We rent labelling, capping and turntable modules to bottling plants; they come back wet, knocked about and due for service.
We need an integrated servo drive for them: a motor with its own inverter and motion controller, so that no drive cabinet has to travel with each module.

1. Volume is 3,000 a year. Target cost is 650 euros a unit, tooling included.
2. Torque is 3.8 N m continuous at 2,400 rpm in a room at 40 °C, and 13 N m peak, in both directions. No fan, because the modules are hosed down. It must turn evenly at a few rpm while a label is laid.
3. It fits our existing faces: IEC 60072 pilot 80 j6, 3 mm long, and four M6 bolts on a 100 mm circle, put in from the drive's side. The shaft end is 19 k6 x 40 with a 6 mm key and an M6 thread in its end.
4. Belts pull with 900 N at the middle of the shaft end. The bearings should last 12,000 hours at full speed. Fitters push hubs on with up to 500 N.
5. With the power off it must hold 4 N m. When power returns it must know its angle to 0.1 degrees without a homing run.
6. Room per drive is 350 mm behind the mounting face, 110 mm wide and 150 mm high, without cables. One person fits it, so 8 kg at most.
7. Our supply unit gives 565 to 680 V DC, 24 to 48 V auxiliary power, a 24 V torque-off signal and Ethernet through one hybrid cable. Each drive has one M23 hybrid input and one output, and passes on up to 15 A.
8. Protection is IP65.
9. Drives travel loose in crates and must not rest on their connectors. Their state must be visible without opening them.
10. The electronics must be replaceable with the motor still bolted to the machine, and the shaft seal without opening the motor.

# The design

**What the shaft has to carry**

Rated power is 3.8 N m × 251 rad/s = 955 W. The belt pulls 38 mm ahead of the front bearing's middle, and the bearings stand 203.9 mm apart. The rear one therefore takes 900 × 38 / 203.9 = 168 N, and the front one 1,068 N.

A sealed 6205 (rated at about 14 kN) gives (14,000 / 1,068)³ = 2,250 million turns, or 15,600 hours at 2,400 rpm. Its 25 mm bore also leaves a flat 2.2 mm wide shoulder behind the 19 mm shaft end, inside the chamfer. A 20 mm journal would leave a step of only 0.5 mm for the hub to stop against.

The shaft is weakest at the inner end of the drive keyway. Taking only the 15.5 mm circle left there, bending is 900 × 16.5 / 366 = 41 MPa, and peak torque adds 18 MPa of shear. Doubling both for the keyway's notch gives √(82² + 3 × 36²) = 103 MPa, against about 250 MPa that C45 bears in endless reversed bending.

**Where the electronics go, and which way the sockets point**

| Choice | Taken | Rejected |
|---|---|---|
| Drive | direct | 3:1 gear: the motor would turn at 7,200 rpm, and the gear adds backlash at each reversal |
| Electronics | box on top of the motor | lengthwise behind it: 255 mm of motor plus 212 mm of boards exceeds 350 mm |
| Sockets | down, from an overhang behind the motor | up: 135 + 44 = 179 mm high; rearward: 310.5 + 44 = 354.5 mm long |
| Motor body | extruded aluminium | solid block: about two thirds becomes chips; cast iron: about 1.7 kg heavier, which breaks the 8 kg limit |

The box starts 73.5 mm behind the mounting face, where four scoops in the motor's corners end. Each scoop leaves 7.1 mm from the bolt's centre to the housing, so an M6 cap head of 10 mm diameter clears by 2.1 mm. The socket mouths stay 44.5 mm above the underside of the flange, so a drive lying on its underside doesn't rest on them.

A drive can also lean on its tail. Under a plain box, the sockets would stand about 4 mm proud of the line from motor to box. Two ribs, cast 20 mm down from the box's rear edge, move that line out: at the height of the socket mouths it runs 255 + 41 × 54 / 65 = 289.1 mm behind the mounting face, and the sockets end at 287 mm. The ribs stop just above the sockets' collars, out of the plugs' way, and leave a gap of 20 mm for the key to the cover's top screw.

**Torque without a fan, and without ripple**

The rotor is 41 mm across and its stack 116 mm long. Rated torque needs a shear of 3.8 / (2π × 0.0205² × 0.116) = 12 kPa at its surface, which is modest for magnets. The aramid wrap is 0.3 mm thick and leaves an air gap of 0.5 mm in the 42.6 mm bore.

Twelve slots and ten poles cog every 6 degrees. Four magnet rings, each turned 1.5 degrees from the last, spread that over one full period. All rings use one lamination with four keyways, so a straight key sets the stagger.

Each tooth has 58 turns of 0.55 mm wire. I estimate 2.2 N m/A and 4.5 ohm a phase, still to be tested. With about 0.15 N m of drag from iron and seal, that makes 1.8 A at rated load and 3 × 4.5 × 1.8² = 44 W of copper loss in a cold winding, and about 40% more at 120 °C. The heat leaves through the shrink fit into the housing, then through the flange into the machine.

**Gripping a steel stack in an aluminium body**

The stack is 0.07 to 0.18 mm larger than its seat. Warming the housing by 150 K opens it by 0.27 mm, so the stack slides in along two pins. At 100 °C aluminium outgrows steel by 0.07 mm, which uses up the loosest fit; the pins then key the stack.

**Holding and knowing the angle**

A bought spring-applied brake of 5.3 N m sits between rotor and rear bearing. Its 36 mm bore passes over the 35 mm bearing, so brake and rear housing go on as one unit. The sealed 6202 floats against a wave washer.

A bought 17-bit absolute encoder resolves 360 / 131,072 = 0.003 degrees. A spring coupling holds its body and lets it follow the shaft's growth.

**Materials and processes at 3,000 a year**

| Pieces | Material | Process and what it asks |
|---|---|---|
| Front flange | aluminium 6061-T6 | turned from both sides, milled |
| Stator housing | aluminium 6063-T6 | extruded, bored, scoops milled |
| Rear housing, box base, lid | aluminium A380 | die-cast; draft, and stock on milled faces |
| Rear cover | aluminium 5052-H32 | laser-cut |
| Bearing retainer | steel S355 | laser-cut, zinc plated |
| Stator and rotor laminations | electrical steel M400-50A | stamped from strip with bonding varnish |
| Shaft | steel C45 | turned, seal track hardened, seats ground |
| Balancing rings | brass C360 | turned |
| End insulators | PPS-GF40 | moulded |
| Slot liners, wedges | PPSU | extruded, cut to length |
| Lamp window | PC | moulded with five light pipes |
| Gasket, thermal pad, insulating sheet | foam, silicone, PET | die-cut |
| Winding, power, connector and control boards | FR4 | etched |

The cost target decides the split. Each lamination is needed 232 × 3,000 = 696,000 times a year and pays for a die. Cover and retainer, at 3,000 each, are laser-cut.

**Keeping water out and the earth connected**

O-rings seal the flange, the housing seam, the rear cover, the sockets and the lid. A foam gasket under the box is squeezed from 1.5 to 1 mm. Steel shims at the eight box screws set that gap, and they touch bare metal on both sides, so they also carry the earth. A 25 x 47 x 7 lip seal closes the shaft.

**Leads and boards**

No cable crosses the turning joint. Motor, thermistor, brake and encoder leads rise through two oval grommets. The largest plug is 22.2 x 8 mm and passes a 26.8 x 11.8 mm opening.

The connector board links the two sockets in heavy copper and taps off this drive's share. The power module, rated at 10 A, is screwed to the box floor on a thermal pad. The control board stands 15 mm above the other two. Torque-off acts through two optocouplers that cut the gate signals.

**Assembly and service**

1. Stack, line, wind, wedge and pot the stator; solder on its winding board; shrink it into the housing.
2. Build the rotor, press on the flange with its clamped bearing, and slide both into the stator.
3. Add the rear housing with its brake, then the encoder and cover.
4. Screw down the box base; fit power, connector and control boards in that order, then the lid.
5. Press in the shaft seal from the front, and fit the drive key.

For service, six screws free the lid. The control and power boards then lift out upward, the connector board once the socket shells are off from below, and the motor stays bolted on. The seal is pulled from the front once the drive is off the machine.

**Check against the brief**

All that is still open below holds up the release, above all the rating of the plug and cable that feed the input socket, the time that the link capacitors take to discharge, and the stator's fit.

| Need | Verdict |
|---|---|
| 650 euros | not costed, and quotes must settle it; served by the extruded body, the castings, one rotor lamination, and laser-cut cover and retainer |
| 3.8 and 13 N m, 40 °C, no fan | to be tested; I expect 85 to 90 °C in the box; the heat that the machine's face must take is to be worked out first |
| Even slow running | to be tested |
| Mounting face, shaft end, bolts from behind | met in size; the pilot's j6 is to be measured, and the sinks of the four flange screws nick its edge by 0.6 mm |
| 900 N, 12,000 h | met by rating, 15,600 h at the front bearing; grease life to be tested |
| 500 N push | met; 12 MPa on the circlip groove, where C45 yields above 300 MPa, and 125 N per retainer screw, where an M3 holds over 2 kN |
| Hold 4 N m | met, 5.3 N m |
| Angle to 0.1 degrees | resolution met; accuracy to be tested |
| 350 x 110 x 150 mm | met, 310.5 x 91 x 135 mm |
| 8 kg | about 7 kg estimated; to be weighed |
| Supply, Ethernet, torque-off, 15 A onward | both sockets met by contact carriers rated at 20 A; 15 A would be too little at the input, as this drive's own 955 / 565 = 1.7 A, before losses, brings it to at least 16.7 A; the plug and cable that feed it must still be checked for the same current; function and warming to be tested |
| IP65 | to be tested, once the box gasket is better squeezed at the housing seam |
| Crates | met lying on any long side, and leaning on the tail, where two ribs keep the sockets 2 mm clear |
| Visible state | met; five lamps show through the lid |
| Service | met for the seal and for the power and control boards; to be tested for the connector board, whose socket latches must be released through a gap of about 0.4 mm; a tool for that must be designed, or the gap widened |

Weak spots that stay open:
- The tightest stator fit stretches the 4 mm housing wall by 0.18 / 76 = 0.24%, or about 163 MPa on average, and more at its thinnest places and the pin holes; 6063-T6 may yield from about 170 MPa. The loosest fit has almost no grip left at 100 °C. The stack's 0.09 mm tolerance must be narrowed, and the wall's highest stress worked out.
- Where the box gasket crosses the housing seam, the broken edges deepen the gap to 1.4 mm, so the foam is squeezed by only 0.1 mm there. The roof's edges must stay sharp at the seam; the model still breaks them.
- The foam also slows heat on its way from box to motor, so the boards need parts graded for at least 105 °C.
One more is a hazard: the link capacitors hold up to 680 V after unplugging, and need time to discharge before anyone reaches into the box. The power board therefore carries a bleed resistor, chosen to give a time constant of at most 100 s with the capacitors. It brings them down to 60 V in 100 × ln(680 / 60) = 243 s, and a label on the lid says to wait 5 minutes after unplugging. The real time is still to be measured.

design.py (build123d, millimetres) builds the pieces and their assembly, and ends with product, the parts list, where each made piece names the folder of its shop programs. Its other words: bodies: what moves as one, the first standing still; joins: how the copies of a body hold; joints: a tree, each at 0 in the pose drawn; cables: drawn only; order: each copy with the way it comes from, and how far; show: about six seconds of the product at work; stands: false if it is held, hung or bolted down; mounted: what a wall, door or bench holds; in_place: wound, tied or threaded where it sits; carries: the load of its use; yearly: how many are made in a year; spec: the ratings, loads, sizes and flows of such a product; drives: what moves each axis; tools: tool points with their payload; tolerances: datums, sizes and fits that matter, by piece. Part 1 of 3:

FILE: design.py
"""Integrated servo drive, 3.8 N m: a ten-pole synchronous motor with brake and encoder, under a box that holds its inverter and controller."""

import functools
import math

from build123d import *


# Stations (_X) count from the flange face toward the rear. Motor pieces have z along the shaft and y upward;
# box pieces have x along the shaft, from the front of the box, and z upward, from its underside.

# Front flange, IEC 60072: pilot 80 j6, bolt circle 100
FLANGE_SQUARE, FLANGE_CORNER_D, FLANGE_T = 91, 117, 8
PILOT_D, PILOT_L, PILOT_RELIEF, PILOT_RECESS_D, RECESS_CHAMFER = 80, 3, (1.5, 0.3), 51.5, 1.2  # relief: width, depth
BOLT_CIRCLE, BOLT_HOLE_D = 100, 7
FLANGE_SCREW_AT, FLANGE_SINK_D, FLANGE_SINK = (20.5, 38), 7.5, 4.2
SPIGOT_END_X, SPIGOT_GROOVE_X, HUB_D = 16, 11, 68
SEAL_X, SEAL_D, SEAL_W = 1.5, 47, 7  # DIN 3760; it lies behind the shaft's shoulder, clear of a hub that is pushed home
SEAL_ROOM, ABUTMENT_D = SEAL_X + SEAL_W + 0.3, 44
FRONT_BEARING, FRONT_BEARING_X = (25, 52, 15, 33.6), 10.5  # 6205: bore, outside, width, inner ring
SHOULDER_X = FRONT_BEARING_X + FRONT_BEARING[2]  # both bearings sit on k5 journals, in H7 bores
HUB_END_X = SHOULDER_X - 0.2  # the hub ends short of the outer ring, so that the retainer clamps the ring
RETAINER_T, RETAINER_BORE, RETAINER_CIRCLE = 2, 46, 60
AXIS_Z = FLANGE_SQUARE / 2

# Motor body
BODY, BODY_R = 84, 1
SEAM_X, COVER_X, COVER_T = 173, 252, 3
BOX_X, BOX_L = 73.5, 237
SCOOP_R = 16.5
HOUSING_L, REAR_L = SEAM_X - FLANGE_T, COVER_X - SEAM_X
REGISTER_D, SPIGOT_PLAY, FLANGE_RING_D = 74.6, 0.04, 72
EDGE, LEAD_IN = 0.4, 0.5  # broken edges at the seams; lead-in of bores and seats
SEAM_DOWEL_AT = (26, -35.5)  # it clocks the rear housing to the stator housing

# Rear housing, from the seam
REAR_WALL, DRAFT, CAST_FILLET, CAST_STOCK = 4, 1.5, 1.2, 0.7
WALL_Z, WALL_T = 43, 4
TIE_AT, TIE_SEAT_Z, TIE_SINK_D, TIE_RELIEF, COLUMN_R = (31.5, 31.5), 10, 7.8, 5.6, 9.3
LUG_L, BRAKE_SEAT_D = 3, 66.2
REAR_BEARING, REAR_BEARING_Z = (15, 35, 11, 21.4), WALL_Z + 0.4  # 6202; it floats, and passes through the brake
WAVE_OD, WAVE_ID, WAVE_T, WAVE_HIGH = 34.6, 29, 0.4, 1.7
WAVE_SEAT_Z = REAR_BEARING_Z + REAR_BEARING[2] + WAVE_HIGH
BOSS_D, BOSS_END_Z, BOSS_HOLE_D = 42, 59, 28
ROOF_T, ROOF_PAD_W, ROOF_RAMP, COVER_BOSS_R, COVER_INSET = 6.5, 43, 5, 3.5, 35.5
COVER_SCREWS = [(0, COVER_INSET), (COVER_INSET, 12), (22, -COVER_INSET), (-22, -COVER_INSET), (-COVER_INSET, 12)]  # a straight key reaches them between and beside the sockets
FACE_CORD, FACE_GROOVE, FACE_SEAL, FACE_SEAL_R = 1.5, (2, 1.15), 80, 5  # groove: width, depth

# Stator: 12 slots
STATOR_D, STATOR_BORE, STATOR_SHRINK = 76, 42.6, 0.09
STATOR_PIN, STATOR_PINS_AT, PIN_NOTCH = (4, 5), [(20, 0), (78, 0)], (4.2, 1.2)  # two pins in the roof guide the stack as it goes in, and key it
STACK_X, STACK_L, LAMINATION_T = 40, 116, 0.5
LAMINATIONS = round(STACK_L / LAMINATION_T)
SLOTS, TOOTH_W, SLOT_FROM, SLOT_TO, SLOT_MOUTH, SLOT_R = 12, 6.2, 22.8, 33.6, 2.4, 0.7
PEG_CIRCLE, PEG_D, PEG_HOLE_D, PEG_L, PEGS = 70, 1.8, 2.1, 2, 3
LINER_T = 0.5
INSULATOR_D, INSULATOR_T, INSULATOR_H, INSULATOR_RIM, HORN_W = 73.6, 1.5, 9.5, 1.5, 8
LINER_L = STACK_L + 2 * INSULATOR_T  # it passes through both insulators
WEDGE_T, WEDGE_HEAD, WEDGE_PLAY = 0.5, 6, 0.05  # a wedge shuts each slot's mouth and parts its two coils, out into their heads
SADDLE_R = 1.7
SADDLE_H = INSULATOR_T + SADDLE_R
COIL_FROM, COIL_TO, NEEDLE_LANE = 23.9, 33, 2  # the winder's needle runs down the lane between the two coils of a slot
COIL_TURNS, COIL_WIRE, COIL_HOLE, COIL_ENDS = 58, 0.55, 0.8, (24.5, 29)  # copper fills 50% of a coil's section; 4.5 ohm a phase, 2.2 N m/A
POTTING_D, POTTING_BORE = INSULATOR_D - INSULATOR_RIM, 43  # the insulator's rim is its dam
BOARD_T = 1.6
RING_BOARD_D, RING_BOARD_BORE, RING_BOARD_X = 73, 44, STACK_X + STACK_L + INSULATOR_H
PHASE_PAD_R, PHASE_PAD_ANGLES = 33.8, (103, 90, 77)
THERMISTOR_R, THERMISTOR_ANGLE, THERMISTOR_D, THERMISTOR_L = 27, 75, 2, 3

# Rotor: 10 poles in four rings, staggered over one cogging period
POLES, RINGS, STAGGER = 10, 4, 1.5
ROTOR_D, ROTOR_BORE, ROTOR_FLAT, ROTOR_RIB_D, ROTOR_PRESS = 41, 24, 17.3, 37.4, 0.04
RING_L = STACK_L / RINGS
RING_STAGGERS = [STAGGER * (ring - (RINGS - 1) / 2) for ring in range(RINGS)]
KEYED_POLES = (0, 3, 5, 8)  # each pack goes on the shaft's key by another of its four keyways, which gives it its stagger
KEYWAY_ANGLES = [360 / POLES * pole - stagger for pole, stagger in zip(KEYED_POLES, RING_STAGGERS)]
ROTOR_KEYWAY, INDEX_HOLE = (4.05, 13.8), (15.3, 1.5)  # width, reach; radius and diameter of the hole that marks the first keyway
MAGNET_W, MAGNET_SEAT_W, MAGNET_L, MAGNET_CROWN_R = 10, 10.1, 28.8, 16
WRAP_T, BALANCE_D, BALANCE_T = 0.3, 39, 4

# Brake and encoder
BRAKE_D, BRAKE_L, BRAKE_BORE, BRAKE_CIRCLE, BRAKE_ANGLES, BRAKE_TAP = 66, 30, 36, 55, (30, 150, 270), 9
BRAKE_PLATE_T, BRAKE_DISC_T, BRAKE_DISC_D, BRAKE_GAP = 3.5, 4, 56, 0.15
BRAKE_HUB_BORE, BRAKE_HUB_D, BRAKE_HUB_L = 20, 30, 14
SPLINES, SPLINE_W, SPLINE_D, SPLINE_SPAN, SPLINE_PLAY = 12, 4, 40, (1.5, 8.5), 0.05  # span: along the hub
BRAKE_X = SEAM_X + WALL_Z - BRAKE_L
BRAKE_HUB_X = BRAKE_X + 1
BRAKE_LEAD_AT, BRAKE_LEAD_HOLE = (0, 26.5), 8  # its lead leaves by the rear face; the plug passes a hole in the bearing's wall
ENCODER_D, ENCODER_L, ENCODER_LIFT, ENCODER_CIRCLE, ENCODER_BOSS_D = 37, 17, 1, 54, 8
COUPLING_T, COUPLING_W, COUPLING_H, COUPLING_RING = 0.3, 8.5, 9, (39, 45)  # the encoder's spring stator coupling
ENCODER_X = SEAM_X + BOSS_END_Z
ENCODER_HUB_D, ENCODER_HUB_END, ENCODER_LEAD_Z = 14, 12, 14.5

# Shaft: the end is 19 k6 x 40 with a DIN 6885 keyway and a DIN 332 D centre hole, and its shoulder lies in the flange's face
SHAFT_END_D, SHAFT_END_L, STUB_D, STUB_END_X, STUB_FLAT = 19, 40, 8, 241, 3.5  # the flat clocks the encoder's hub
END_SEAT_D, FRONT_JOURNAL_D, REAR_JOURNAL_D = SHAFT_END_D + 0.008, FRONT_BEARING[0] + 0.006, REAR_BEARING[0] + 0.005  # ground to the middle of k6, k5 and k5
SHAFT_STEPS = [  # diameter, from, to
    (END_SEAT_D, -SHAFT_END_L, 0),
    (FRONT_JOURNAL_D, 0, SHOULDER_X),
    (31, SHOULDER_X, STACK_X - BALANCE_T),
    (ROTOR_BORE + ROTOR_PRESS, STACK_X - BALANCE_T, STACK_X + STACK_L + BALANCE_T + 1),  # with a straight knurl
    (23, STACK_X + STACK_L + BALANCE_T + 1, BRAKE_HUB_X),
    (BRAKE_HUB_BORE - 0.02, BRAKE_HUB_X, SEAM_X + REAR_BEARING_Z),
    (REAR_JOURNAL_D, SEAM_X + REAR_BEARING_Z, SEAM_X + REAR_BEARING_Z + REAR_BEARING[2] + 1),
    (STUB_D - 0.02, SEAM_X + REAR_BEARING_Z + REAR_BEARING[2] + 1, STUB_END_X),
]
CLIP_T, GROOVE_W = 1.2, 1.3  # DIN 471
BEARING_CLIP, HUB_CLIP = (23.9, 4.4, 3), (19, 4, 2.6)  # groove, lug, width
SHAFT_GROOVES = [  # floor diameter, from: two for circlips, three reliefs at shoulders
    (BEARING_CLIP[0], FRONT_BEARING_X - GROOVE_W),
    (HUB_CLIP[0], BRAKE_HUB_X + BRAKE_HUB_L),
    (FRONT_BEARING[0] - 0.4, SHOULDER_X - GROOVE_W),
    (ROTOR_BORE - 0.4, STACK_X - BALANCE_T),
    (REAR_BEARING[0] - 0.4, SEAM_X + REAR_BEARING_Z),
]
KEYS = {  # diameter of the seat, width, depth of the keyway, length, station of the middle
    "Drive": (SHAFT_END_D, 6, 3.5, 32, -19.5),
    "Rotor": (ROTOR_BORE, 4, 2.5, STACK_L - 4, STACK_X + STACK_L / 2),
    "Brake": (BRAKE_HUB_BORE, 6, 3.5, 10, BRAKE_HUB_X + BRAKE_HUB_L / 2),
}
CENTRE_HOLES = {"front": (6, 16, 9.4), "rear": (4, 9, 6)}  # thread, its depth, mouth of the 60 degree cone

# Box
GASKET_T, GASKET_GAP = 1.5, 1  # closed-cell foam, squeezed by a third down to the shims at the box screws
BOX_Z = AXIS_Z + BODY / 2 + GASKET_GAP
BAND_H, BAND_SEAM, SEAM_NICK, BOX_R = 13, 161.5, 0.6, 2  # the base is one tight casting, and its cross seam a line cast into both sides
TAIL_RIBS, TAIL_RIB = [(233, -25), (233, 25)], (6, 30, 20)  # thickness, width, depth: they keep a drive that leans on its tail off its sockets
LID_H, LID_CROWN, LID_SLOPE, LID_EDGE_R = 33.5, 2, 7, 1.2
LID_CROWN_R = (BODY / 2 - LID_H * math.tan(math.radians(LID_SLOPE))) ** 2 / (2 * LID_CROWN)
LID_SCREWS = [(x, side * y) for x, y in ((8.5, 28.5), (80.5, 33), (BOX_L - 8.5, 32.5)) for side in (-1, 1)]
POCKET_Z, POCKET_R, POCKET_SLOPE = 28, 5.2, 35
WINDOW_AT, WINDOW, WINDOW_R, WINDOW_T, WINDOW_SUNK, WINDOW_PLAY = 210, 40, 2, 1.8, 0.4, 0.3
WINDOW_Z = LID_H - WINDOW_SUNK - WINDOW_T
LABEL_AT, LABEL, LABEL_T = (140, 23), (60, 18), 0.2  # it lies beside the top of the crown, and adds no height
RIM_W, FLOOR_T, CEILING_Z, POST_R, FRONT_POST_R = 5.5, 3.5, 29.3, 4.6, 4
LID_CORD, LID_GROOVE, LID_SEAL_INSET, LID_SEAL_R = 2, (2.5, 1.5), 2.8, 4  # the groove is in the base's rim, and stretches its ring by 2.5%
LAMPS, LAMP_PIPE_D = [(214, 5 * k) for k in range(-2, 3)], 2.3

# What the box hides
BASE_SCREWS = [(x, side * y) for x, y in ((34, 27), (62.5, 27), (153.5, 17), (170, 17)) for side in (-1, 1)]
SHIM_D, SPOT_D, ROOF_SPOT, SPOT_DEPTH = 8, 9, 0.5, 0.3  # spot faces stay bare; those in the two roofs lie at one height over the bore
BASE_DOWELS, LID_DOWELS = [(48, -27), (48, 27)], [(7.5, -16), (7.5, 16)]
DOWEL_D, DOWEL_L, DOWEL_DEPTH, DOWEL_HOLE = 3, 8, 4.5, 3.1
LEAD_HOLES = [(111, 13, 28), (153.5, 9, 18)]  # place, width and length of the two ovals that the plugs pass: phases and thermistor; brake and encoder
SLEEVE_WALL, SLEEVE_SQUEEZE, SLEEVE_COLLAR, SLEEVE_LENGTHS = 0.8, 0.4, (1.5, 1), (9, 11.5)  # collar: how far it stands out, thickness
BOARD_Z, BOARD_W, BOARD_BOSS_D, BOARD_HOLE_D, SPACER_L = 12, 68, 6.5, 3.2, 15
CONTROL_Z = BOARD_Z + BOARD_T + SPACER_L
POWER_BOARD, CONNECTOR_BOARD, CONTROL_BOARD = (16, 147), (173, 228), (128, 228)  # from, to
POWER_SCREWS, POWER_SPACERS = [(21, -28), (21, 28)], [(137, -29), (137, 29)]
CONNECTOR_SCREWS, CONNECTOR_SPACERS = [(177, -30), (177, 30)], [(223.5, -21), (223.5, 21)]
MODULE_AT, MODULE, MODULE_SCREW_PITCH, MODULE_ROW, MODULE_ACCESS_D = 51, (52.5, 31, 5.6), 46, 17.8, 7
MODULE_SCREWS = [(MODULE_AT + side * MODULE_SCREW_PITCH / 2, 0) for side in (-1, 1)]
MODULE_SEAT, MODULE_SEAT_Z, PAD, PAD_T, PAD_GAP = (58, 35), 4.4, (57, 31), 0.5, 0.4
MODULE_PINS = {  # name: place along the module, row
    **{name: (x, -1) for name, x in zip(("NW", "NV", "NU", "W", "V", "U", "P"), (-21, -17, -13, -5, 3, 11, 19))},
    **{name: (-23 + 7 * (k // 2) + 1.8 * (k % 2), 1) for k, name in enumerate(("WS", "WB", "VS", "VB", "US", "UB"))},
    **{name: (-1 + 2 * k, 1) for k, name in enumerate(("UP", "VP", "WP", "UN", "VN", "WN", "FO", "CIN", "VOT", "VNC", "VCC"))},
}
MODULE_PIN, MODULE_PIN_HOLE = (0.6, 0.4), 0.9
EARTH_AT, EARTH_Z, EARTH_PAD_AT, EARTH_PAD_HOLE = (156, -28), 10.5, (187, -24), 2.2
SHEET_SPAN, SHEET_W, SHEET_R, SHEET_T = (88, 130), 66, 2, 0.25
SHEET_HOLE = (LEAD_HOLES[0][0], *[side + 2 * SLEEVE_COLLAR[0] + 1 for side in LEAD_HOLES[0][1:]])

# Keyed plugs and their sockets: pitch, height, and what the poles carry from -y to +y
MOTOR_PLUG, THERMISTOR_PLUG, LINK_PLUG = (7.62, 8.6, ["U", "V", "W"]), (2.54, 5, ["WINDING", "N"]), (7.62, 8.6, ["N", "P"])
BRAKE_PLUG, ENCODER_PLUG = (2, 5, ["BRAKE_MINUS", "BRAKE_PLUS"]), (2, 5, ["GND", "+5V", "ENC_Y", "ENC_Z", "ENC_B", "ENC_A"])
SOCKET_L, SOCKET_WALL, PLUG_IN, PLUG_OUT = 8, 0.8, 5, 7
MOTOR_SOCKET_AT, THERMISTOR_SOCKET_AT, BRAKE_SOCKET_AT, ENCODER_SOCKET_AT = (86, 2), (92, 17.6), (178.5, 11), (178.5, 0)
LINK_SOCKETS_AT = [(128, -15), (208.2, 0)]
STACKERS, STACKER_PITCH, STACKER_SOCKET_H = {"Power": (132, 15, 8), "Bus": (183, 17.5, 12)}, 2, 4.5  # x, y, rows

# M23 x 1 hybrid sockets, quick lock, with a 28 flange: the contact carrier is soldered to the board, and latches in a shell that goes on from outside
M23_AT = [(202.5, -21), (202.5, 21)]  # output, female; input, male
M23_FLANGE, M23_FLANGE_T, M23_SCREW_PITCH, M23_HOLE_D, M23_BOSS_Z = 28, 3, 22.6, 20.2, 9.5
M23_STEPS = [(24.5, 20.5), (26, 23.5), (22, 25), (24, 26.5), (21.5, 28.5), (23, 39.5), (22, 44)]  # diameter, down to
M23_NECK_FLATS, M23_THREAD_ROOT, M23_TONGUE, M23_TONGUE_L = 23, 21.9, (-6.6, 4, 4.6), 47.5  # tongue: place, length, width
M23_BORE, M23_MOUTH, M23_COLLAR_D, M23_LATCH_Z, M23_WELL = 18.4, 19.2, 19.6, -17, 9
INSERT_RING, INSERT_GROOVE, INSERT_GROOVE_Z = (16.5, 1), (1.3, 0.8), -1.2  # bore and cord; width and depth; it seals a socket that has no plug on
M23_SCREWS = [(x + a * M23_SCREW_PITCH / 2, y + b * M23_SCREW_PITCH / 2) for x, y in M23_AT for a in (-1, 1) for b in (-1, 1)]
M23_PINS = {  # of the male: x, y, diameter; earth stands between the link's pins and all the others
    "PE": (0, 0, 2), "A": (5.4, 3.6, 2), "B": (5.4, -3.6, 2), "C": (-4.3, 5, 2), "D": (-4.3, -5, 2),
    "2": (-3.5, 1, 0.8), "3": (-3.5, -1, 0.8), "5": (-5.6, 1, 0.6), "7": (-7.6, 1, 0.6), "6": (-5.6, -1, 0.6), "8": (-7.6, -1, 0.6),
}
PIN_PLAY = 0.2  # of a lead in its plated hole

# Metric threads: pitch, tap drill, clearance hole
THREADS = {3: (0.5, 2.5, 3.4), 4: (0.7, 3.3, 4.5), 6: (1, 5, 6.6)}
TAP_DEPTH = {"flange": 10, "tie": 12, "roof": 8.5, "lid": 8, "retainer": 7.5, "board": 6, "cover": 7.5, "encoder": 7.5, "socket": 6, "earth": 6.3}
DRILL_POINT, CORED_LEAD = 140, 2.6  # the lead is cast where an M4 hole is drilled

UP, DOWN = (Align.CENTER, Align.CENTER, Align.MIN), (Align.CENTER, Align.CENTER, Align.MAX)
SLOT_HALF = math.pi / SLOTS


def corners(x, y):
    return [(-x, -y), (x, -y), (x, y), (-x, y)]


def polar(radius, angle):
    return (radius * math.cos(math.radians(angle)), radius * math.sin(math.radians(angle)))


def lean(height, angle=DRAFT):
    """How far a face that leans by angle moves over height."""
    return height * math.tan(math.radians(angle))


def turned(outline):
    """The solid that an outline of (radius, z) sweeps about z."""
    with BuildPart() as solid:
        with BuildSketch(Plane.XZ):
            with BuildLine():
                Polyline(*outline, close=True)
            make_face()
        revolve(axis=Axis.Z)
    return solid.part


def drill_depth(size, depth):
    """Depth of the tap drill's full diameter, under a thread of that depth."""
    return depth + 2 * THREADS[size][0]


@functools.cache
def tapped_hole(size, depth):
    """A blind tapped hole, from z = 0 downward."""
    core, floor = THREADS[size][1] / 2, -drill_depth(size, depth)
    return turned([(0, 0), (size / 2, 0), (size / 2, -depth), (core, -depth), (core, floor), (0, floor - lean(core, 90 - DRILL_POINT / 2))])


def cone(low, high, small_d, angle=DRAFT):
    """A cored hole that widens from low toward high."""
    large = small_d / 2 + lean(abs(high - low), angle)
    return turned([(0, low), (small_d / 2, low), (large, high), (0, high)])


def oval(x, low, high, width, length, angle=2 * DRAFT):
    """A cored oval hole that lies along y, and widens from low toward high."""
    with BuildPart() as hole:
        with BuildSketch(Plane.XY.offset(low)):
            with Locations((x, 0)):
                SlotOverall(length, width, rotation=90)
        extrude(amount=high - low, taper=-angle)
    return hole.part


def m23_pins(male):
    """The female's pattern is the mirror image of the male's."""
    return {name: (x, y if male else -y, diameter) for name, (x, y, diameter) in M23_PINS.items()}


def cast_boss(diameter, low, high):
    """A drafted boss that stands on a floor at low, with a fillet at its root."""
    root = diameter / 2 + lean(high - low, 2 * DRAFT)
    with BuildPart() as boss:
        with BuildSketch(Plane.XZ) as half:
            with BuildLine():
                Polyline((0, low - 1), (root + 1.3, low - 1), (root + 1.3, low), (root, low), (diameter / 2, high), (0, high), close=True)
            make_face()
            fillet([v for v in half.vertices() if abs(v.X - root) < 0.01], 1)
        revolve(axis=Axis.Z)
    return boss.part


def seal_groove(length, width, radius, groove):
    """The groove for a cord that runs round a rectangle, from z = 0 downward."""
    with BuildPart() as ring:
        with BuildSketch():
            RectangleRounded(length + groove[0], width + groove[0], radius + groove[0] / 2)
            RectangleRounded(length - groove[0], width - groove[0], radius - groove[0] / 2, mode=Mode.SUBTRACT)
        extrude(amount=-groove[1])
    return ring.part


def roof_plane(first_x):
    """The roof of a motor housing whose origin is at that station, in the box's x and y."""
    return Plane(origin=(0, BODY / 2, BOX_X - first_x), x_dir=(0, 0, 1), z_dir=(0, 1, 0))


def on_stator_housing(places):
    return [p for p in places if BOX_X + p[0] < SEAM_X]


def on_rear_housing(places):
    return [p for p in places if BOX_X + p[0] > SEAM_X]


RETAINER_SCREWS = [polar(RETAINER_CIRCLE / 2, 45 + 90 * k) for k in range(4)]
BOLT_HOLES = [polar(BOLT_CIRCLE / 2, 45 + 90 * k) for k in range(4)]
BRAKE_SCREWS = [polar(BRAKE_CIRCLE / 2, angle) for angle in BRAKE_ANGLES]
ENCODER_SCREWS = [(-ENCODER_CIRCLE / 2, 0), (ENCODER_CIRCLE / 2, 0)]
PEG_PLACES = [polar(PEG_CIRCLE / 2, 360 / PEGS * k) for k in range(PEGS)]
SPIGOT_D, LUG_D = REGISTER_D - SPIGOT_PLAY, STATOR_D - SPIGOT_PLAY
SPIGOT_GROOVE_D = REGISTER_D - 2 * FACE_GROOVE[1]


# ---------------------------------------------------------------- motor housings


def make_front_flange():
    c, (relief_w, relief_depth) = LEAD_IN, PILOT_RELIEF
    with BuildPart() as flange:
        add(turned([
            (PILOT_RECESS_D / 2 + RECESS_CHAMFER, -PILOT_L), (PILOT_D / 2 - c, -PILOT_L), (PILOT_D / 2, c - PILOT_L), (PILOT_D / 2, relief_depth),
            (PILOT_D / 2 + relief_w, relief_depth), (PILOT_D / 2 + relief_w, 0),
            (FLANGE_CORNER_D / 2, 0), (FLANGE_CORNER_D / 2, FLANGE_T), (SPIGOT_D / 2, FLANGE_T),
            (SPIGOT_D / 2, SPIGOT_GROOVE_X), (SPIGOT_GROOVE_D / 2, SPIGOT_GROOVE_X),
            (SPIGOT_GROOVE_D / 2, SPIGOT_GROOVE_X + FACE_GROOVE[0]), (SPIGOT_D / 2, SPIGOT_GROOVE_X + FACE_GROOVE[0]),
            (SPIGOT_D / 2, SPIGOT_END_X - c), (SPIGOT_D / 2 - c, SPIGOT_END_X), (HUB_D / 2, SPIGOT_END_X),
            (HUB_D / 2, HUB_END_X - c), (HUB_D / 2 - c, HUB_END_X),
            (FRONT_BEARING[1] / 2 + c, HUB_END_X), (FRONT_BEARING[1] / 2, HUB_END_X - c), (FRONT_BEARING[1] / 2, FRONT_BEARING_X),
            (ABUTMENT_D / 2, FRONT_BEARING_X), (ABUTMENT_D / 2, SEAL_ROOM), (SEAL_D / 2, SEAL_ROOM),
            (SEAL_D / 2, SEAL_X + c), (SEAL_D / 2 + EDGE, SEAL_X), (PILOT_RECESS_D / 2, SEAL_X), (PILOT_RECESS_D / 2, RECESS_CHAMFER - PILOT_L),
        ]))
        Box(FLANGE_SQUARE, FLANGE_SQUARE, 4 * HUB_END_X, mode=Mode.INTERSECT)
        with Locations(*BOLT_HOLES):
            Cylinder(BOLT_HOLE_D / 2, FLANGE_T, align=UP, mode=Mode.SUBTRACT)
        with Locations(*[(x, y, FLANGE_SINK) for x, y in corners(*FLANGE_SCREW_AT)]):
            Cylinder(FLANGE_SINK_D / 2, FLANGE_SINK + PILOT_L, align=DOWN, mode=Mode.SUBTRACT)  # it nicks the pilot
            Cylinder(THREADS[4][2] / 2, FLANGE_T - FLANGE_SINK, align=UP, mode=Mode.SUBTRACT)
        with Locations(*[(x, y, HUB_END_X) for x, y in RETAINER_SCREWS]):
            add(tapped_hole(3, TAP_DEPTH["retainer"]), mode=Mode.SUBTRACT)
    return flange.part


def make_bearing_retainer():
    with BuildPart() as retainer:
        with BuildSketch():
            Circle(HUB_D / 2)
            Circle(RETAINER_BORE / 2, mode=Mode.SUBTRACT)
            with Locations(*RETAINER_SCREWS):
                Circle(THREADS[3][2] / 2, mode=Mode.SUBTRACT)
        extrude(amount=RETAINER_T)
    return retainer.part


def make_stator_housing():
    shoulder, scoop_l = STACK_X - FLANGE_T, BOX_X - FLANGE_T - SCOOP_R
    with BuildPart() as housing:
        with BuildSketch():
            RectangleRounded(BODY, BODY, BODY_R)
        extrude(amount=HOUSING_L)
        chamfer(housing.edges().group_by(Axis.Z)[-1], EDGE)
        add(turned([
            (0, 0), (REGISTER_D / 2 + LEAD_IN, 0), (REGISTER_D / 2, LEAD_IN), (REGISTER_D / 2, shoulder), (STATOR_D / 2, shoulder),
            (STATOR_D / 2, HOUSING_L - EDGE), (STATOR_D / 2 + EDGE, HOUSING_L), (0, HOUSING_L),
        ]), mode=Mode.SUBTRACT)
        with BuildPart(mode=Mode.PRIVATE) as scoop:  # room for a mounting bolt and its key
            with BuildSketch(Plane.XZ):
                SlotCenterToCenter(2 * scoop_l, 2 * SCOOP_R, rotation=90)
                split(bisect_by=Plane.YZ)
            revolve(axis=Axis.Z)
        with PolarLocations(BODY / math.sqrt(2), 4, start_angle=45):
            add(scoop.part, mode=Mode.SUBTRACT)
        with Locations(*[Location((x, y, 0), (180, 0, 0)) for x, y in corners(*FLANGE_SCREW_AT)]):
            add(tapped_hole(4, TAP_DEPTH["flange"]), mode=Mode.SUBTRACT)
        with Locations(*[(x, y, HOUSING_L) for x, y in corners(*TIE_AT)]):
            add(tapped_hole(4, TAP_DEPTH["tie"]), mode=Mode.SUBTRACT)
        with Locations((*SEAM_DOWEL_AT, HOUSING_L)):
            Cylinder(DOWEL_D / 2, DOWEL_DEPTH + 2, align=DOWN, mode=Mode.SUBTRACT)
        with Locations(roof_plane(FLANGE_T)):
            with Locations(*on_stator_housing(BASE_SCREWS)):
                add(tapped_hole(4, TAP_DEPTH["roof"]), mode=Mode.SUBTRACT)
                Cylinder(SPOT_D / 2, ROOF_SPOT, align=DOWN, mode=Mode.SUBTRACT)
            with Locations(*BASE_DOWELS):
                Cylinder(DOWEL_D / 2, DOWEL_DEPTH + 2, align=DOWN, mode=Mode.SUBTRACT)
            with Locations(*STATOR_PINS_AT):
                Cylinder(STATOR_PIN[0] / 2, STATOR_PIN[1], align=DOWN, mode=Mode.SUBTRACT)
    return housing.part


def brake_chamber():
    """What the front core of the rear housing's die forms."""
    with BuildPart() as room:
        with BuildSketch() as mouth:
            Rectangle(BODY - 2 * REAR_WALL, BODY - 2 * REAR_WALL)
            with Locations(*corners(*TIE_AT)):
                Circle(COLUMN_R, mode=Mode.SUBTRACT)
            fillet(mouth.vertices(), 3)
        extrude(amount=WALL_Z - CAST_STOCK, taper=DRAFT)
        fillet(room.edges().group_by(Axis.Z)[-1], CAST_FILLET)
        extrude(mouth.sketch, amount=-LUG_L, taper=-DRAFT)
        add(cone(WAVE_SEAT_Z - CAST_STOCK, WALL_Z - CAST_STOCK, REAR_BEARING[1] - 2 * CAST_STOCK - 0.2))
        add(cone(BOSS_END_Z + CAST_STOCK, WAVE_SEAT_Z - CAST_STOCK, BOSS_HOLE_D, 2 * DRAFT))
        with BuildSketch(Plane.XY.offset(TIE_SEAT_Z)):  # the tie screws' holes run on into the corners, and core them out
            with PolarLocations(math.hypot(*TIE_AT) + TIE_RELIEF / 2, 4, start_angle=45):
                SlotCenterToCenter(TIE_RELIEF, THREADS[4][2])
        extrude(amount=-TIE_SEAT_Z - LUG_L, taper=-2)
    return room.part


def encoder_chamber(stock=0):
    """What the rear core of the rear housing's die forms."""
    inside, floor = BODY / 2 - REAR_WALL, WALL_Z + WALL_T
    with BuildPart() as room:
        with BuildSketch(Plane.XY.offset(REAR_L)) as mouth:
            Rectangle(2 * inside, 2 * inside)
            for x, y in COVER_SCREWS:  # each boss is tied to its wall
                with Locations((x, y)):
                    SlotCenterPoint(*[polar(reach, 90 * round(math.atan2(y, x) / (math.pi / 2))) for reach in (5, 10)], 2 * COVER_BOSS_R, mode=Mode.SUBTRACT)
            pad, ramp = ROOF_PAD_W / 2, ROOF_PAD_W / 2 + ROOF_RAMP  # the roof is thicker where the box is screwed to it
            Polygon((-ramp, inside), (-pad, BODY / 2 - ROOF_T), (pad, BODY / 2 - ROOF_T), (ramp, inside), align=None, mode=Mode.SUBTRACT)
            fillet([v for v in mouth.vertices() if max(abs(v.X), abs(v.Y)) > inside - 0.01 or v.Y > BODY / 2 - ROOF_T - 0.01], 2.2)
        extrude(amount=floor - REAR_L, taper=DRAFT)
        fillet(room.edges().group_by(Axis.Z)[0], 1)
        if stock:
            extrude(mouth.sketch, amount=stock, taper=-DRAFT)
        add(cast_boss(BOSS_D, floor, BOSS_END_Z + stock), mode=Mode.SUBTRACT)
        with BuildSketch(Plane.XY.offset(BOSS_END_Z + stock)):  # ribs out to the bosses of the encoder's screws
            Rectangle(ENCODER_CIRCLE, REAR_WALL - 1)
        extrude(amount=floor - BOSS_END_Z - stock, taper=-2 * DRAFT, mode=Mode.SUBTRACT)
        with Locations(BRAKE_LEAD_AT):
            add(cone(WALL_Z - CAST_STOCK, floor + CAST_FILLET, BRAKE_LEAD_HOLE, 2 * DRAFT))
        with Locations(*ENCODER_SCREWS):
            add(cast_boss(ENCODER_BOSS_D, floor, BOSS_END_Z + stock), mode=Mode.SUBTRACT)
            add(cone(BOSS_END_Z - TAP_DEPTH["encoder"] - 0.5, BOSS_END_Z + stock, CORED_LEAD, 2))
        with Locations(*corners(*TIE_AT)):
            add(cone(TIE_SEAT_Z, floor + CAST_FILLET, TIE_SINK_D, 1.2))
    return room.part


def lead_holes():
    """The two cored holes in the rear housing's roof."""
    with BuildPart() as holes:
        with Locations(roof_plane(SEAM_X)):
            for (x, width, length), depth in zip(LEAD_HOLES, (ROOF_T + 1.5, ROOF_T + COVER_BOSS_R + 2.5)):
                add(oval(x, -depth, 0, width, length))
    return holes.part


def rear_housing_outside(stock=0):
    """The square body and the four lugs that make its spigot, with stock on the faces that are milled."""
    with BuildPart() as outside:
        with Locations(*corners(*TIE_AT)):
            Cylinder(COLUMN_R, LUG_L, align=DOWN)
        if stock:
            add(cone(-LUG_L, 0, LUG_D + stock, 2 * DRAFT), mode=Mode.INTERSECT)
        else:
            add(turned([(0, 0), (LUG_D / 2, 0), (LUG_D / 2, EDGE - LUG_L), (LUG_D / 2 - EDGE, -LUG_L), (0, -LUG_L)]), mode=Mode.INTERSECT)
        with BuildPart() as body:
            with BuildSketch(Plane.XY.offset(-stock)):
                RectangleRounded(BODY, BODY, BODY_R)
            extrude(amount=REAR_L + 2 * stock)
            if not stock:
                chamfer(body.edges().filter_by(Plane.XY), EDGE)
    return outside.part


def make_rear_housing():
    with BuildPart() as housing:
        add(rear_housing_outside())
        add([brake_chamber(), encoder_chamber(), lead_holes()], mode=Mode.SUBTRACT)
        with Locations((0, 0, WALL_Z)):
            Cylinder(BRAKE_SEAT_D / 2, 2 * CAST_STOCK, align=DOWN, mode=Mode.SUBTRACT)  # it centres the brake
            Cylinder(REAR_BEARING[1] / 2, WAVE_SEAT_Z - WALL_Z, align=UP, mode=Mode.SUBTRACT)
            Cone(REAR_BEARING[1] / 2 + LEAD_IN, REAR_BEARING[1] / 2, LEAD_IN, align=UP, mode=Mode.SUBTRACT)
            with Locations(*BRAKE_SCREWS):
                Cylinder(THREADS[4][2] / 2, WALL_T, align=UP, mode=Mode.SUBTRACT)
        with Locations((0, 0, FACE_GROOVE[1]), (0, 0, REAR_L)):
            add(seal_groove(FACE_SEAL, FACE_SEAL, FACE_SEAL_R, FACE_GROOVE), mode=Mode.SUBTRACT)
        with Locations(SEAM_DOWEL_AT):
            Cylinder(DOWEL_HOLE / 2, DOWEL_DEPTH, align=UP, mode=Mode.SUBTRACT)
        with Locations(*[(x, y, REAR_L) for x, y in COVER_SCREWS]):
            add(tapped_hole(3, TAP_DEPTH["cover"]), mode=Mode.SUBTRACT)
        with Locations(*[(x, y, BOSS_END_Z) for x, y in ENCODER_SCREWS]):
            add(tapped_hole(4, TAP_DEPTH["encoder"]), mode=Mode.SUBTRACT)
        with Locations(roof_plane(SEAM_X)):
            with Locations(*on_rear_housing(BASE_SCREWS)):
                Cylinder(2, ROOF_T + 2, align=DOWN, mode=Mode.SUBTRACT)  # M4, tapped through
                Cylinder(SPOT_D / 2, ROOF_SPOT, align=DOWN, mode=Mode.SUBTRACT)
    return housing.part


def make_rear_cover():
    with BuildPart() as cover:
        with BuildSketch():
            RectangleRounded(BODY, BODY, BODY_R)
            with Locations(*COVER_SCREWS):
                Circle(THREADS[3][2] / 2, mode=Mode.SUBTRACT)
        extrude(amount=COVER_T)
    return cover.part


# ---------------------------------------------------------------- stator


def from_tooth(along, across):
    """A point that is measured from the tooth beside it, in the frame of the slot that lies along x."""
    return (along * math.cos(SLOT_HALF) + across * math.sin(SLOT_HALF), across * math.cos(SLOT_HALF) - along * math.sin(SLOT_HALF))


def beside_middle(along, width):
    """How far across from a tooth's centre line a strip of that width begins, which runs down the middle of the slot."""
    return along * math.tan(SLOT_HALF) - width / 2 / math.cos(SLOT_HALF)


def slot_wall(mouth):
    """One side of the slot that lies along x, from a mouth of that width to the middle of its floor."""
    on_tooth = [(SLOT_FROM, beside_middle(SLOT_FROM, mouth)), (SLOT_FROM, TOOTH_W / 2), (SLOT_TO, TOOTH_W / 2), (SLOT_TO, beside_middle(SLOT_TO, 0))]
    return [from_tooth(*corner) for corner in on_tooth]


def slot_corners(mouth):
    wall = slot_wall(mouth)
    return wall + [(x, -y) for x, y in wall[-2::-1]]


def slot_room():
    """The slot without its mouth."""
    with BuildSketch() as room:
        Polygon(*slot_corners(0)[:-1], align=None)
        fillet([v for v in room.vertices() if abs(v.Y) > 0.01 or v.X > SLOT_TO], SLOT_R)
    return room.sketch


def make_stator_lamination():
    with BuildPart() as lamination:
        with BuildSketch():
            Circle((STATOR_D + STATOR_SHRINK) / 2)
            with Locations((0, STATOR_D / 2)):
                Rectangle(PIN_NOTCH[0], 2 * PIN_NOTCH[1], mode=Mode.SUBTRACT)
            Circle(STATOR_BORE / 2, mode=Mode.SUBTRACT)
            with PolarLocations(0, SLOTS, start_angle=180 / SLOTS):
                add(slot_room(), mode=Mode.SUBTRACT)
                Rectangle(SLOT_FROM + 2, SLOT_MOUTH, align=(Align.MIN, Align.CENTER), mode=Mode.SUBTRACT)
            with Locations(*PEG_PLACES):
                Circle(PEG_HOLE_D / 2, mode=Mode.SUBTRACT)  # for stacking pins, then the insulators' pegs
        extrude(amount=LAMINATION_T)
    return lamination.part


@functools.cache
def make_slot_liner():
    with BuildPart() as liner:
        with BuildSketch():
            add(slot_room())
            add(slot_lined(), mode=Mode.SUBTRACT)
            Rectangle(SLOT_FROM + 3, SLOT_MOUTH, align=(Align.MIN, Align.CENTER), mode=Mode.SUBTRACT)
        extrude(amount=LINER_L)
    return liner.part


def slot_lined():
    """What the liner leaves of the slot."""
    with BuildSketch() as room:
        add(slot_room())
        offset(amount=-LINER_T, kind=Kind.INTERSECTION)
    return room.sketch


def wedge_section():
    """A web down the needle's lane, on two wings that lie between the liner's lips and the coils."""
    face, back, tip = SLOT_FROM + LINER_T + WEDGE_PLAY, COIL_FROM - WEDGE_PLAY, TOOTH_W / 2 + LINER_T + 0.2
    side = [from_tooth(*corner) for corner in ((face, tip), (back, tip), (back, beside_middle(back, WEDGE_T)), (COIL_TO, beside_middle(COIL_TO, WEDGE_T)))]
    return [(face / math.cos(SLOT_HALF), 0), *side, *[(x, -y) for x, y in side[::-1]]]


WEDGE_L = STACK_L + 2 * WEDGE_HEAD


@functools.cache
def make_slot_wedge():
    with BuildPart() as wedge:
        with BuildSketch():
            Polygon(*wedge_section(), align=None)
        extrude(amount=WEDGE_L)
    return wedge.part


@functools.cache
def make_end_insulator():
    horn_from = STATOR_BORE / 2 + 0.4
    with BuildPart() as insulator:
        with BuildSketch():
            Circle(INSULATOR_D / 2)
            Circle(horn_from, mode=Mode.SUBTRACT)
            with PolarLocations(0, SLOTS, start_angle=180 / SLOTS):
                add(slot_room(), mode=Mode.SUBTRACT)
                Rectangle(SLOT_FROM + 2, SLOT_MOUTH, align=(Align.MIN, Align.CENTER), mode=Mode.SUBTRACT)
        extrude(amount=INSULATOR_T)
        rim_lean = lean(INSULATOR_H - INSULATOR_T, 1)
        add(turned([
            (INSULATOR_D / 2 - INSULATOR_RIM, INSULATOR_T), (INSULATOR_D / 2, INSULATOR_T),
            (INSULATOR_D / 2 - rim_lean, INSULATOR_H), (INSULATOR_D / 2 - INSULATOR_RIM + rim_lean, INSULATOR_H),
        ]))
        with BuildPart(mode=Mode.PRIVATE) as tooth:
            with BuildSketch(Plane.XY.offset(INSULATOR_T)):  # the horn keeps the coil out of the bore
                with Locations(((horn_from + SLOT_FROM) / 2, 0)):
                    Rectangle(SLOT_FROM - horn_from, HORN_W)
            extrude(amount=INSULATOR_H - INSULATOR_T, taper=0.7)
            with BuildSketch(Plane.YZ.offset(SLOT_FROM - 0.2)):  # the saddle that the wire bends over
                RectangleRounded(TOOTH_W, 2 * SADDLE_H, SADDLE_R)
                Rectangle(2 * TOOTH_W, 2 * INSULATOR_T, mode=Mode.SUBTRACT)
                split(bisect_by=Plane.XZ, keep=Keep.BOTTOM)
            extrude(amount=SLOT_TO - SLOT_FROM + 0.2)
        with PolarLocations(0, SLOTS):
            add(tooth.part)
        with Locations(*PEG_PLACES):
            Cylinder(PEG_D / 2, PEG_L, align=DOWN)
    return insulator.part


@functools.cache
def make_coil():
    """Enamelled wire round the tooth that lies along x; z = 0 is the front of the stack."""
    inner_w, inner_l = TOOTH_W + 2 * LINER_T, STACK_L + 2 * SADDLE_H
    with BuildPart() as coil:
        for x in (COIL_FROM, COIL_TO):
            build = beside_middle(x, NEEDLE_LANE) - inner_w / 2
            with BuildSketch(Plane.YZ.offset(x)):
                with Locations((0, STACK_L / 2)):
                    RectangleRounded(inner_w + 2 * build, inner_l + 2 * build, SADDLE_R + build)
        loft(ruled=True)
        with BuildSketch(Plane.YZ.offset(COIL_FROM)):
            with Locations((0, STACK_L / 2)):
                RectangleRounded(inner_w, inner_l, SADDLE_R)
        extrude(amount=COIL_TO - COIL_FROM, mode=Mode.SUBTRACT)
        with Locations(*[(x, 0, STACK_L + SADDLE_H + 1) for x in COIL_ENDS]):
            Cylinder(COIL_WIRE / 2, INSULATOR_H - SADDLE_H + BOARD_T, align=UP)
    return coil.part


def make_thermistor():
    with BuildPart() as thermistor:
        Cylinder(THERMISTOR_D / 2, THERMISTOR_L, align=DOWN)
        fillet(thermistor.edges().group_by(Axis.Z)[0], 0.6)
    return thermistor.part


def make_potting():
    """Resin, cast under vacuum: both winding heads, and the lanes on each side of the wedges. What soaks in between the turns isn't drawn"""
    skin = 0.02
    lane_w = (NEEDLE_LANE - WEDGE_T) / 2 - 2 * skin
    with BuildPart() as potting:
        for low in (-INSULATOR_H, STACK_L):
            add(turned([(POTTING_BORE / 2, low), (POTTING_D / 2, low), (POTTING_D / 2, low + INSULATOR_H), (POTTING_BORE / 2, low + INSULATOR_H)]))
        with PolarLocations(0, SLOTS):
            add(make_coil(), mode=Mode.SUBTRACT)
        with PolarLocations(0, SLOTS, start_angle=180 / SLOTS):
            add([Pos(0, 0, -INSULATOR_T) * make_slot_liner(), Pos(0, 0, -WEDGE_HEAD) * make_slot_wedge()], mode=Mode.SUBTRACT)
        add([Rot(180, 0, 0) * make_end_insulator(), Pos(0, 0, STACK_L) * make_end_insulator()], mode=Mode.SUBTRACT)
        with Locations((*polar(THERMISTOR_R, THERMISTOR_ANGLE), STACK_L + INSULATOR_H)):
            add(make_thermistor(), mode=Mode.SUBTRACT)
        with BuildSketch():
            with PolarLocations((COIL_FROM + COIL_TO) / 2 / math.cos(SLOT_HALF), SLOTS, start_angle=180 / SLOTS):
                with GridLocations(0, (NEEDLE_LANE + WEDGE_T) / 2, 1, 2):
                    Rectangle(COIL_TO - COIL_FROM - 0.4, lane_w)
        extrude(amount=STACK_L)
    return potting.part


def make_winding_board():
    with BuildPart() as board:
        with BuildSketch():
            Circle(RING_BOARD_D / 2)
            Circle(RING_BOARD_BORE / 2, mode=Mode.SUBTRACT)
            for radius in COIL_ENDS:
                with PolarLocations(radius, SLOTS):
                    Circle(COIL_HOLE / 2, mode=Mode.SUBTRACT)
        extrude(amount=BOARD_T)
    return board.part


# ---------------------------------------------------------------- rotor


def shaft_outline():
    """(radius, station) along the shaft; each step has a lead-in on the side that things are pushed on from."""
    collar = max(SHAFT_STEPS)
    outline = []
    for diameter, start, end in SHAFT_STEPS:
        r, c = diameter / 2, 2 * EDGE if start <= 0 else EDGE
        outline += [(r - c, start), (r, start + c)] if start < collar[1] else [(r, start)]
        outline += [(r, end - c), (r - c, end)] if start > collar[1] else [(r, end)]
    return outline


def make_shaft():
    with BuildPart() as shaft:
        add(turned([(0, -SHAFT_END_L), *shaft_outline(), (0, STUB_END_X)]))
        for floor, start in SHAFT_GROOVES:
            add(turned([(floor / 2, start), (BALANCE_D / 2, start), (BALANCE_D / 2, start + GROOVE_W), (floor / 2, start + GROOVE_W)]), mode=Mode.SUBTRACT)
        for diameter, width, depth, length, middle in KEYS.values():
            with BuildSketch(Plane.XZ.offset(depth - diameter / 2)):
                with Locations((0, middle)):
                    SlotOverall(length, width, rotation=90)
            extrude(amount=-width, mode=Mode.SUBTRACT)
        with Locations((0, STUB_FLAT, ENCODER_X)):
            Box(STUB_D, STUB_D, STUB_END_X - ENCODER_X, align=(Align.CENTER, Align.MIN, Align.MIN), mode=Mode.SUBTRACT)
        for end, place in (("front", Location((0, 0, -SHAFT_END_L), (180, 0, 0))), ("rear", Location((0, 0, STUB_END_X)))):
            size, depth, mouth = CENTRE_HOLES[end]
            with Locations(place):
                add([tapped_hole(size, depth), turned([(0, 0), (mouth / 2, 0), (0, -lean(mouth / 2, 60))])], mode=Mode.SUBTRACT)
    return shaft.part


def make_rotor_lamination():
    with BuildPart() as lamination:
        with BuildSketch():
            Circle(ROTOR_RIB_D / 2)
            with PolarLocations(ROTOR_FLAT, POLES):  # the ribs that stay between the flats locate the magnets
                Rectangle(3, MAGNET_SEAT_W, align=(Align.MIN, Align.CENTER), mode=Mode.SUBTRACT)
            Circle(ROTOR_BORE / 2, mode=Mode.SUBTRACT)
            for angle in KEYWAY_ANGLES:
                Rectangle(ROTOR_KEYWAY[1], ROTOR_KEYWAY[0], rotation=angle, align=(Align.MIN, Align.CENTER), mode=Mode.SUBTRACT)
            with Locations(polar(INDEX_HOLE[0], 180 / POLES)):
                Circle(INDEX_HOLE[1] / 2, mode=Mode.SUBTRACT)
        extrude(amount=LAMINATION_T)
    return lamination.part


def make_magnet():
    with BuildPart() as magnet:
        with BuildSketch():
            Rectangle(ROTOR_D, MAGNET_W, align=(Align.MIN, Align.CENTER))
            with Locations((ROTOR_D / 2 - ROTOR_FLAT - MAGNET_CROWN_R, 0)):
                Circle(MAGNET_CROWN_R, mode=Mode.INTERSECT)
        extrude(amount=MAGNET_L / 2, both=True)
    return magnet.part


def make_rotor_wrap():
    with BuildPart() as wrap:
        Cylinder(ROTOR_D / 2 + WRAP_T, STACK_L, align=UP)
        Cylinder(ROTOR_D / 2, STACK_L, align=UP, mode=Mode.SUBTRACT)
    return wrap.part


def make_balancing_ring():
    with BuildPart() as ring:
        Cylinder(BALANCE_D / 2, BALANCE_T, align=UP)
        Cylinder(ROTOR_BORE / 2, BALANCE_T, align=UP, mode=Mode.SUBTRACT)
        chamfer(ring.edges().filter_by(GeomType.CIRCLE).group_by(Axis.Z)[0], EDGE)
    return ring.part


# ---------------------------------------------------------------- box


def box_room_plan():
    """The room inside the box at the lid's joint, between the posts for the lid screws."""
    with BuildSketch() as plan:
        with Locations((BOX_L / 2, 0)):
            Rectangle(BOX_L - 2 * RIM_W, BODY - 2 * RIM_W)
        add(screw_islands(POST_R, LID_SCREWS[2:]), mode=Mode.SUBTRACT)
        for (x, y), radius in zip(LID_SCREWS[:2] + LID_DOWELS, (FRONT_POST_R, FRONT_POST_R, DOWEL_D, DOWEL_D)):  # tied to the front wall
            with Locations((0, y)):
                SlotCenterToCenter(2 * x, 2 * radius, mode=Mode.SUBTRACT)
        walls = (RIM_W, BOX_L - RIM_W)
        fillet([v for v in plan.vertices() if abs(v.Y) > BODY / 2 - RIM_W - 0.01 or min(abs(v.X - x) for x in walls) < 0.01], 1.8)
    return plan.sketch


def screw_islands(radius, screws=LID_SCREWS):
    """Round each lid screw, a patch of that radius that runs out to the nearest side or corner."""
    with BuildSketch() as islands:
        for x, y in screws:
            out_x = -RIM_W * 2 if x < BOX_L / 4 else RIM_W * 2 if x > 3 * BOX_L / 4 else 0
            out_y = math.copysign(RIM_W * 3, y)
            with Locations((x + out_x / 2, y + out_y / 2)):
                if out_x:
                    RectangleRounded(abs(out_x) + 2 * radius, abs(out_y) + 2 * radius, radius)
                else:
                    SlotCenterToCenter(abs(out_y), 2 * radius, rotation=90)
    return islands.sketch


def base_outside(stock=0):
    """The outer shape of the base, with stock on the faces that are milled."""
    grow, nick = 2 * lean(stock), SEAM_NICK * math.sqrt(2)
    with BuildPart() as base:
        with BuildSketch(Plane.XY.offset(BAND_H + stock)):
            with Locations((BOX_L / 2, 0)):
                RectangleRounded(BOX_L + grow, BODY + grow, BOX_R + grow / 2)
        extrude(amount=-BAND_H - 2 * stock, taper=DRAFT)
        if not stock:
            chamfer(base.edges().group_by(Axis.Z)[-1], EDGE)
        with BuildSketch(Plane.XY.offset(1)):  # the ribs under the tail begin inside the floor
            with Locations(*TAIL_RIBS):
                RectangleRounded(*TAIL_RIB[:2], BOX_R)
        extrude(amount=-1 - TAIL_RIB[2], taper=DRAFT)
        with Locations(*[Location((BAND_SEAM, side * BODY / 2, BAND_H), (-side * DRAFT, 0, 45)) for side in (-1, 1)]):
            Box(nick, nick, 4 * BAND_H, mode=Mode.SUBTRACT)
    return base.part


BOARD_BOSSES = POWER_SCREWS + POWER_SPACERS + CONNECTOR_SCREWS + CONNECTOR_SPACERS
LID_SEAL = (BOX_L - 2 * LID_SEAL_INSET, BODY - 2 * LID_SEAL_INSET, LID_SEAL_R)

def base_room(stock=0):
    """What the core forms in the base."""
    narrower = 2 * lean(stock, 2 * DRAFT)
    with BuildPart() as room:
        plan = Pos(0, 0, BAND_H) * box_room_plan()
        extrude(plan, amount=BAND_H - FLOOR_T, dir=(0, 0, -1), taper=DRAFT)
        fillet(room.edges().group_by(Axis.Z)[0], CAST_FILLET)
        if stock:
            extrude(plan, amount=stock, dir=(0, 0, 1), taper=-DRAFT)
        with Locations(*BOARD_BOSSES):
            add(cast_boss(BOARD_BOSS_D, FLOOR_T, BOARD_Z), mode=Mode.SUBTRACT)
        with Locations(*LID_SCREWS):
            add(cone(BAND_H - TAP_DEPTH["lid"], BAND_H + stock, CORED_LEAD, 2))
        with BuildSketch(Plane.XY.offset(MODULE_SEAT_Z + stock)):
            with Locations((MODULE_AT, 0)):
                RectangleRounded(*[side - 2 * lean(stock, 15) for side in MODULE_SEAT], 3)
        extrude(amount=-2, taper=-15, mode=Mode.SUBTRACT)
        for x, width, length in LEAD_HOLES:
            add(oval(x, -stock, FLOOR_T, width - narrower, length - narrower))
        with Locations(EARTH_AT):
            add(cast_boss(BOARD_BOSS_D + 1.5, FLOOR_T, EARTH_Z + SPOT_DEPTH), mode=Mode.SUBTRACT)
            add(cone(EARTH_Z - 6, EARTH_Z + SPOT_DEPTH, CORED_LEAD, 2 * DRAFT))
        with BuildSketch(Plane.XY.offset(M23_BOSS_Z)):
            for x, y in M23_SCREWS:
                tie = RIM_W if abs(y) > BODY / 4 else 0.5  # the outer bosses are tied to the wall
                with Locations((x, y + math.copysign(tie / 2, y))):
                    SlotCenterToCenter(tie, 6.5, rotation=90)
        extrude(amount=-M23_BOSS_Z, taper=-2 * DRAFT, mode=Mode.SUBTRACT)
        with Locations(*M23_AT):
            add(cone(-stock, FLOOR_T, M23_HOLE_D - narrower, 2 * DRAFT))
    return room.part


def make_box_base():
    with BuildPart() as base:
        add(base_outside())
        add(base_room(), mode=Mode.SUBTRACT)
        with Locations((BOX_L / 2, 0, BAND_H)):
            add(seal_groove(*LID_SEAL, LID_GROOVE), mode=Mode.SUBTRACT)
        with Locations(*[(x, y, FLOOR_T - SPOT_DEPTH) for x, y in BASE_SCREWS], (*EARTH_AT, EARTH_Z)):
            Cylinder(SPOT_D / 2, 2 * SPOT_DEPTH, align=UP, mode=Mode.SUBTRACT)
        with Locations(*BASE_SCREWS):
            Cylinder(THREADS[4][2] / 2, FLOOR_T, align=UP, mode=Mode.SUBTRACT)
        with Locations(*BASE_DOWELS):
            Cylinder(DOWEL_HOLE / 2, FLOOR_T, align=UP, mode=Mode.SUBTRACT)
        with Locations(*[(x, y, BAND_H) for x, y in LID_SCREWS]):
            add(tapped_hole(4, TAP_DEPTH["lid"]), mode=Mode.SUBTRACT)
        with Locations(*[(x, y, BOARD_Z) for x, y in BOARD_BOSSES]):
            add(tapped_hole(3, TAP_DEPTH["board"]), mode=Mode.SUBTRACT)
        with Locations(*MODULE_SCREWS):
            Cylinder(1.5, MODULE_SEAT_Z, align=UP, mode=Mode.SUBTRACT)  # M3, tapped through
        with Locations(*[(x, y, BAND_H) for x, y in LID_DOWELS]):
            Cylinder(DOWEL_D / 2, DOWEL_DEPTH + 2, align=DOWN, mode=Mode.SUBTRACT)
        with Locations((*EARTH_AT, EARTH_Z)):
            add(tapped_hole(4, TAP_DEPTH["earth"]), mode=Mode.SUBTRACT)
        with Locations(*[Location((x, y, 0), (180, 0, 0)) for x, y in M23_SCREWS]):
            add(tapped_hole(3, TAP_DEPTH["socket"]), mode=Mode.SUBTRACT)
    return base.part


def crown():
    """All that lies under the lid's crowned top."""
    with BuildPart() as under:
        with BuildSketch(Plane.YZ.offset(-BOX_L)):
            with BuildLine():
                drop = LID_CROWN_R - math.sqrt(LID_CROWN_R**2 - BODY**2)
                top = ThreePointArc((-BODY, LID_H - drop), (0, LID_H), (BODY, LID_H - drop))
                Polyline(top @ 1, (BODY, -LID_H), (-BODY, -LID_H), top @ 0)
            make_face()
        extrude(amount=3 * BOX_L)
    return under.part


def lid_outside(stock=0):
    grow = 2 * lean(stock, LID_SLOPE)
    with BuildPart() as lid:
        with BuildSketch(Plane.XY.offset(-stock)):
            with Locations((BOX_L / 2, 0)):
                Rectangle(BOX_L + grow, BODY + grow)
        extrude(amount=LID_H + stock + 1, taper=LID_SLOPE)
        add(crown(), mode=Mode.INTERSECT)
        fillet([e for e in lid.edges() if e.bounding_box().size.Z > LID_H / 2], BOX_R)
        fillet([e for e in lid.edges() if e.bounding_box().min.Z > LID_H / 2], LID_EDGE_R)
        if not stock:
            chamfer(lid.edges().group_by(Axis.Z)[0], EDGE)
        with BuildPart(mode=Mode.SUBTRACT) as pockets:
            extrude(Pos(0, 0, POCKET_Z) * screw_islands(POCKET_R), amount=LID_H - POCKET_Z + 1, dir=(0, 0, 1), taper=-POCKET_SLOPE)
            fillet(pockets.edges().group_by(Axis.Z)[0], 2)
        with BuildSketch(Plane.XY.offset(WINDOW_Z)):
            with Locations((WINDOW_AT, 0)):
                RectangleRounded(WINDOW + 2 * WINDOW_PLAY, WINDOW + 2 * WINDOW_PLAY, WINDOW_R + WINDOW_PLAY)
        extrude(amount=WINDOW_T + 1, taper=-2 * DRAFT, mode=Mode.SUBTRACT)
    return lid.part


def lid_room(stock=0):
    """What the core forms in the lid."""
    with BuildPart() as room:
        extrude(box_room_plan(), amount=CEILING_Z, dir=(0, 0, 1), taper=DRAFT)
        fillet(room.edges().group_by(Axis.Z)[-1], CAST_FILLET)
        if stock:
            extrude(box_room_plan(), amount=stock, dir=(0, 0, -1), taper=-DRAFT)
        extrude(Pos(0, 0, POCKET_Z - 3) * screw_islands(POCKET_R + 1.2), amount=6, dir=(0, 0, 1), taper=-POCKET_SLOPE, mode=Mode.SUBTRACT)  # wall under the pockets
        with Locations(*LID_SCREWS):
            add(cone(POCKET_Z, -stock, THREADS[4][2]))
        with Locations(*LAMPS):
            add(cone(WINDOW_Z, CEILING_Z, LAMP_PIPE_D + 2 * WINDOW_PLAY, 2 * DRAFT))
    return room.part


LID_SEAT_Z = POCKET_Z - SPOT_DEPTH


def make_lid():
    with BuildPart() as lid:
        add(lid_outside())
        add(lid_room(), mode=Mode.SUBTRACT)
        with Locations(*[(x, y, LID_SEAT_Z) for x, y in LID_SCREWS]):
            Cylinder(SPOT_D / 2, LID_H - LID_SEAT_Z, align=UP, mode=Mode.SUBTRACT)  # seats of the bonded seals
        with Locations(*LID_DOWELS):
            Cylinder(DOWEL_HOLE / 2, DOWEL_DEPTH, align=UP, mode=Mode.SUBTRACT)
    return lid.part


def make_lamp_window():
    """A red pane, a little below the lid's top, whose five pipes reach down to the status lamps."""
    pipe_l = BAND_H + WINDOW_Z - CONTROL_Z - BOARD_T - 2
    with BuildPart() as window:
        with BuildSketch():
            RectangleRounded(WINDOW, WINDOW, WINDOW_R)
        extrude(amount=WINDOW_T + 1, taper=1)
        with Locations((0, 0, WINDOW_T - LID_H)):
            add(crown(), mode=Mode.INTERSECT)
        with Locations(*[(x - WINDOW_AT, y) for x, y in LAMPS]):
            add(cone(-pipe_l, 0, LAMP_PIPE_D - 2 * lean(pipe_l, 1), 1))
    return window.part


def make_warning_label():
    """It gives the time to wait before the lid is opened, and follows the lid's crown."""
    with BuildPart() as label:
        with BuildSketch(Plane.XY.offset(LID_H - LID_CROWN)):
            with Locations(LABEL_AT):
                RectangleRounded(*LABEL, 2)
        extrude(amount=LID_CROWN + 1)
        with Locations((0, 0, LABEL_T)):
            add(crown(), mode=Mode.INTERSECT)
        add(crown(), mode=Mode.SUBTRACT)
    return label.part
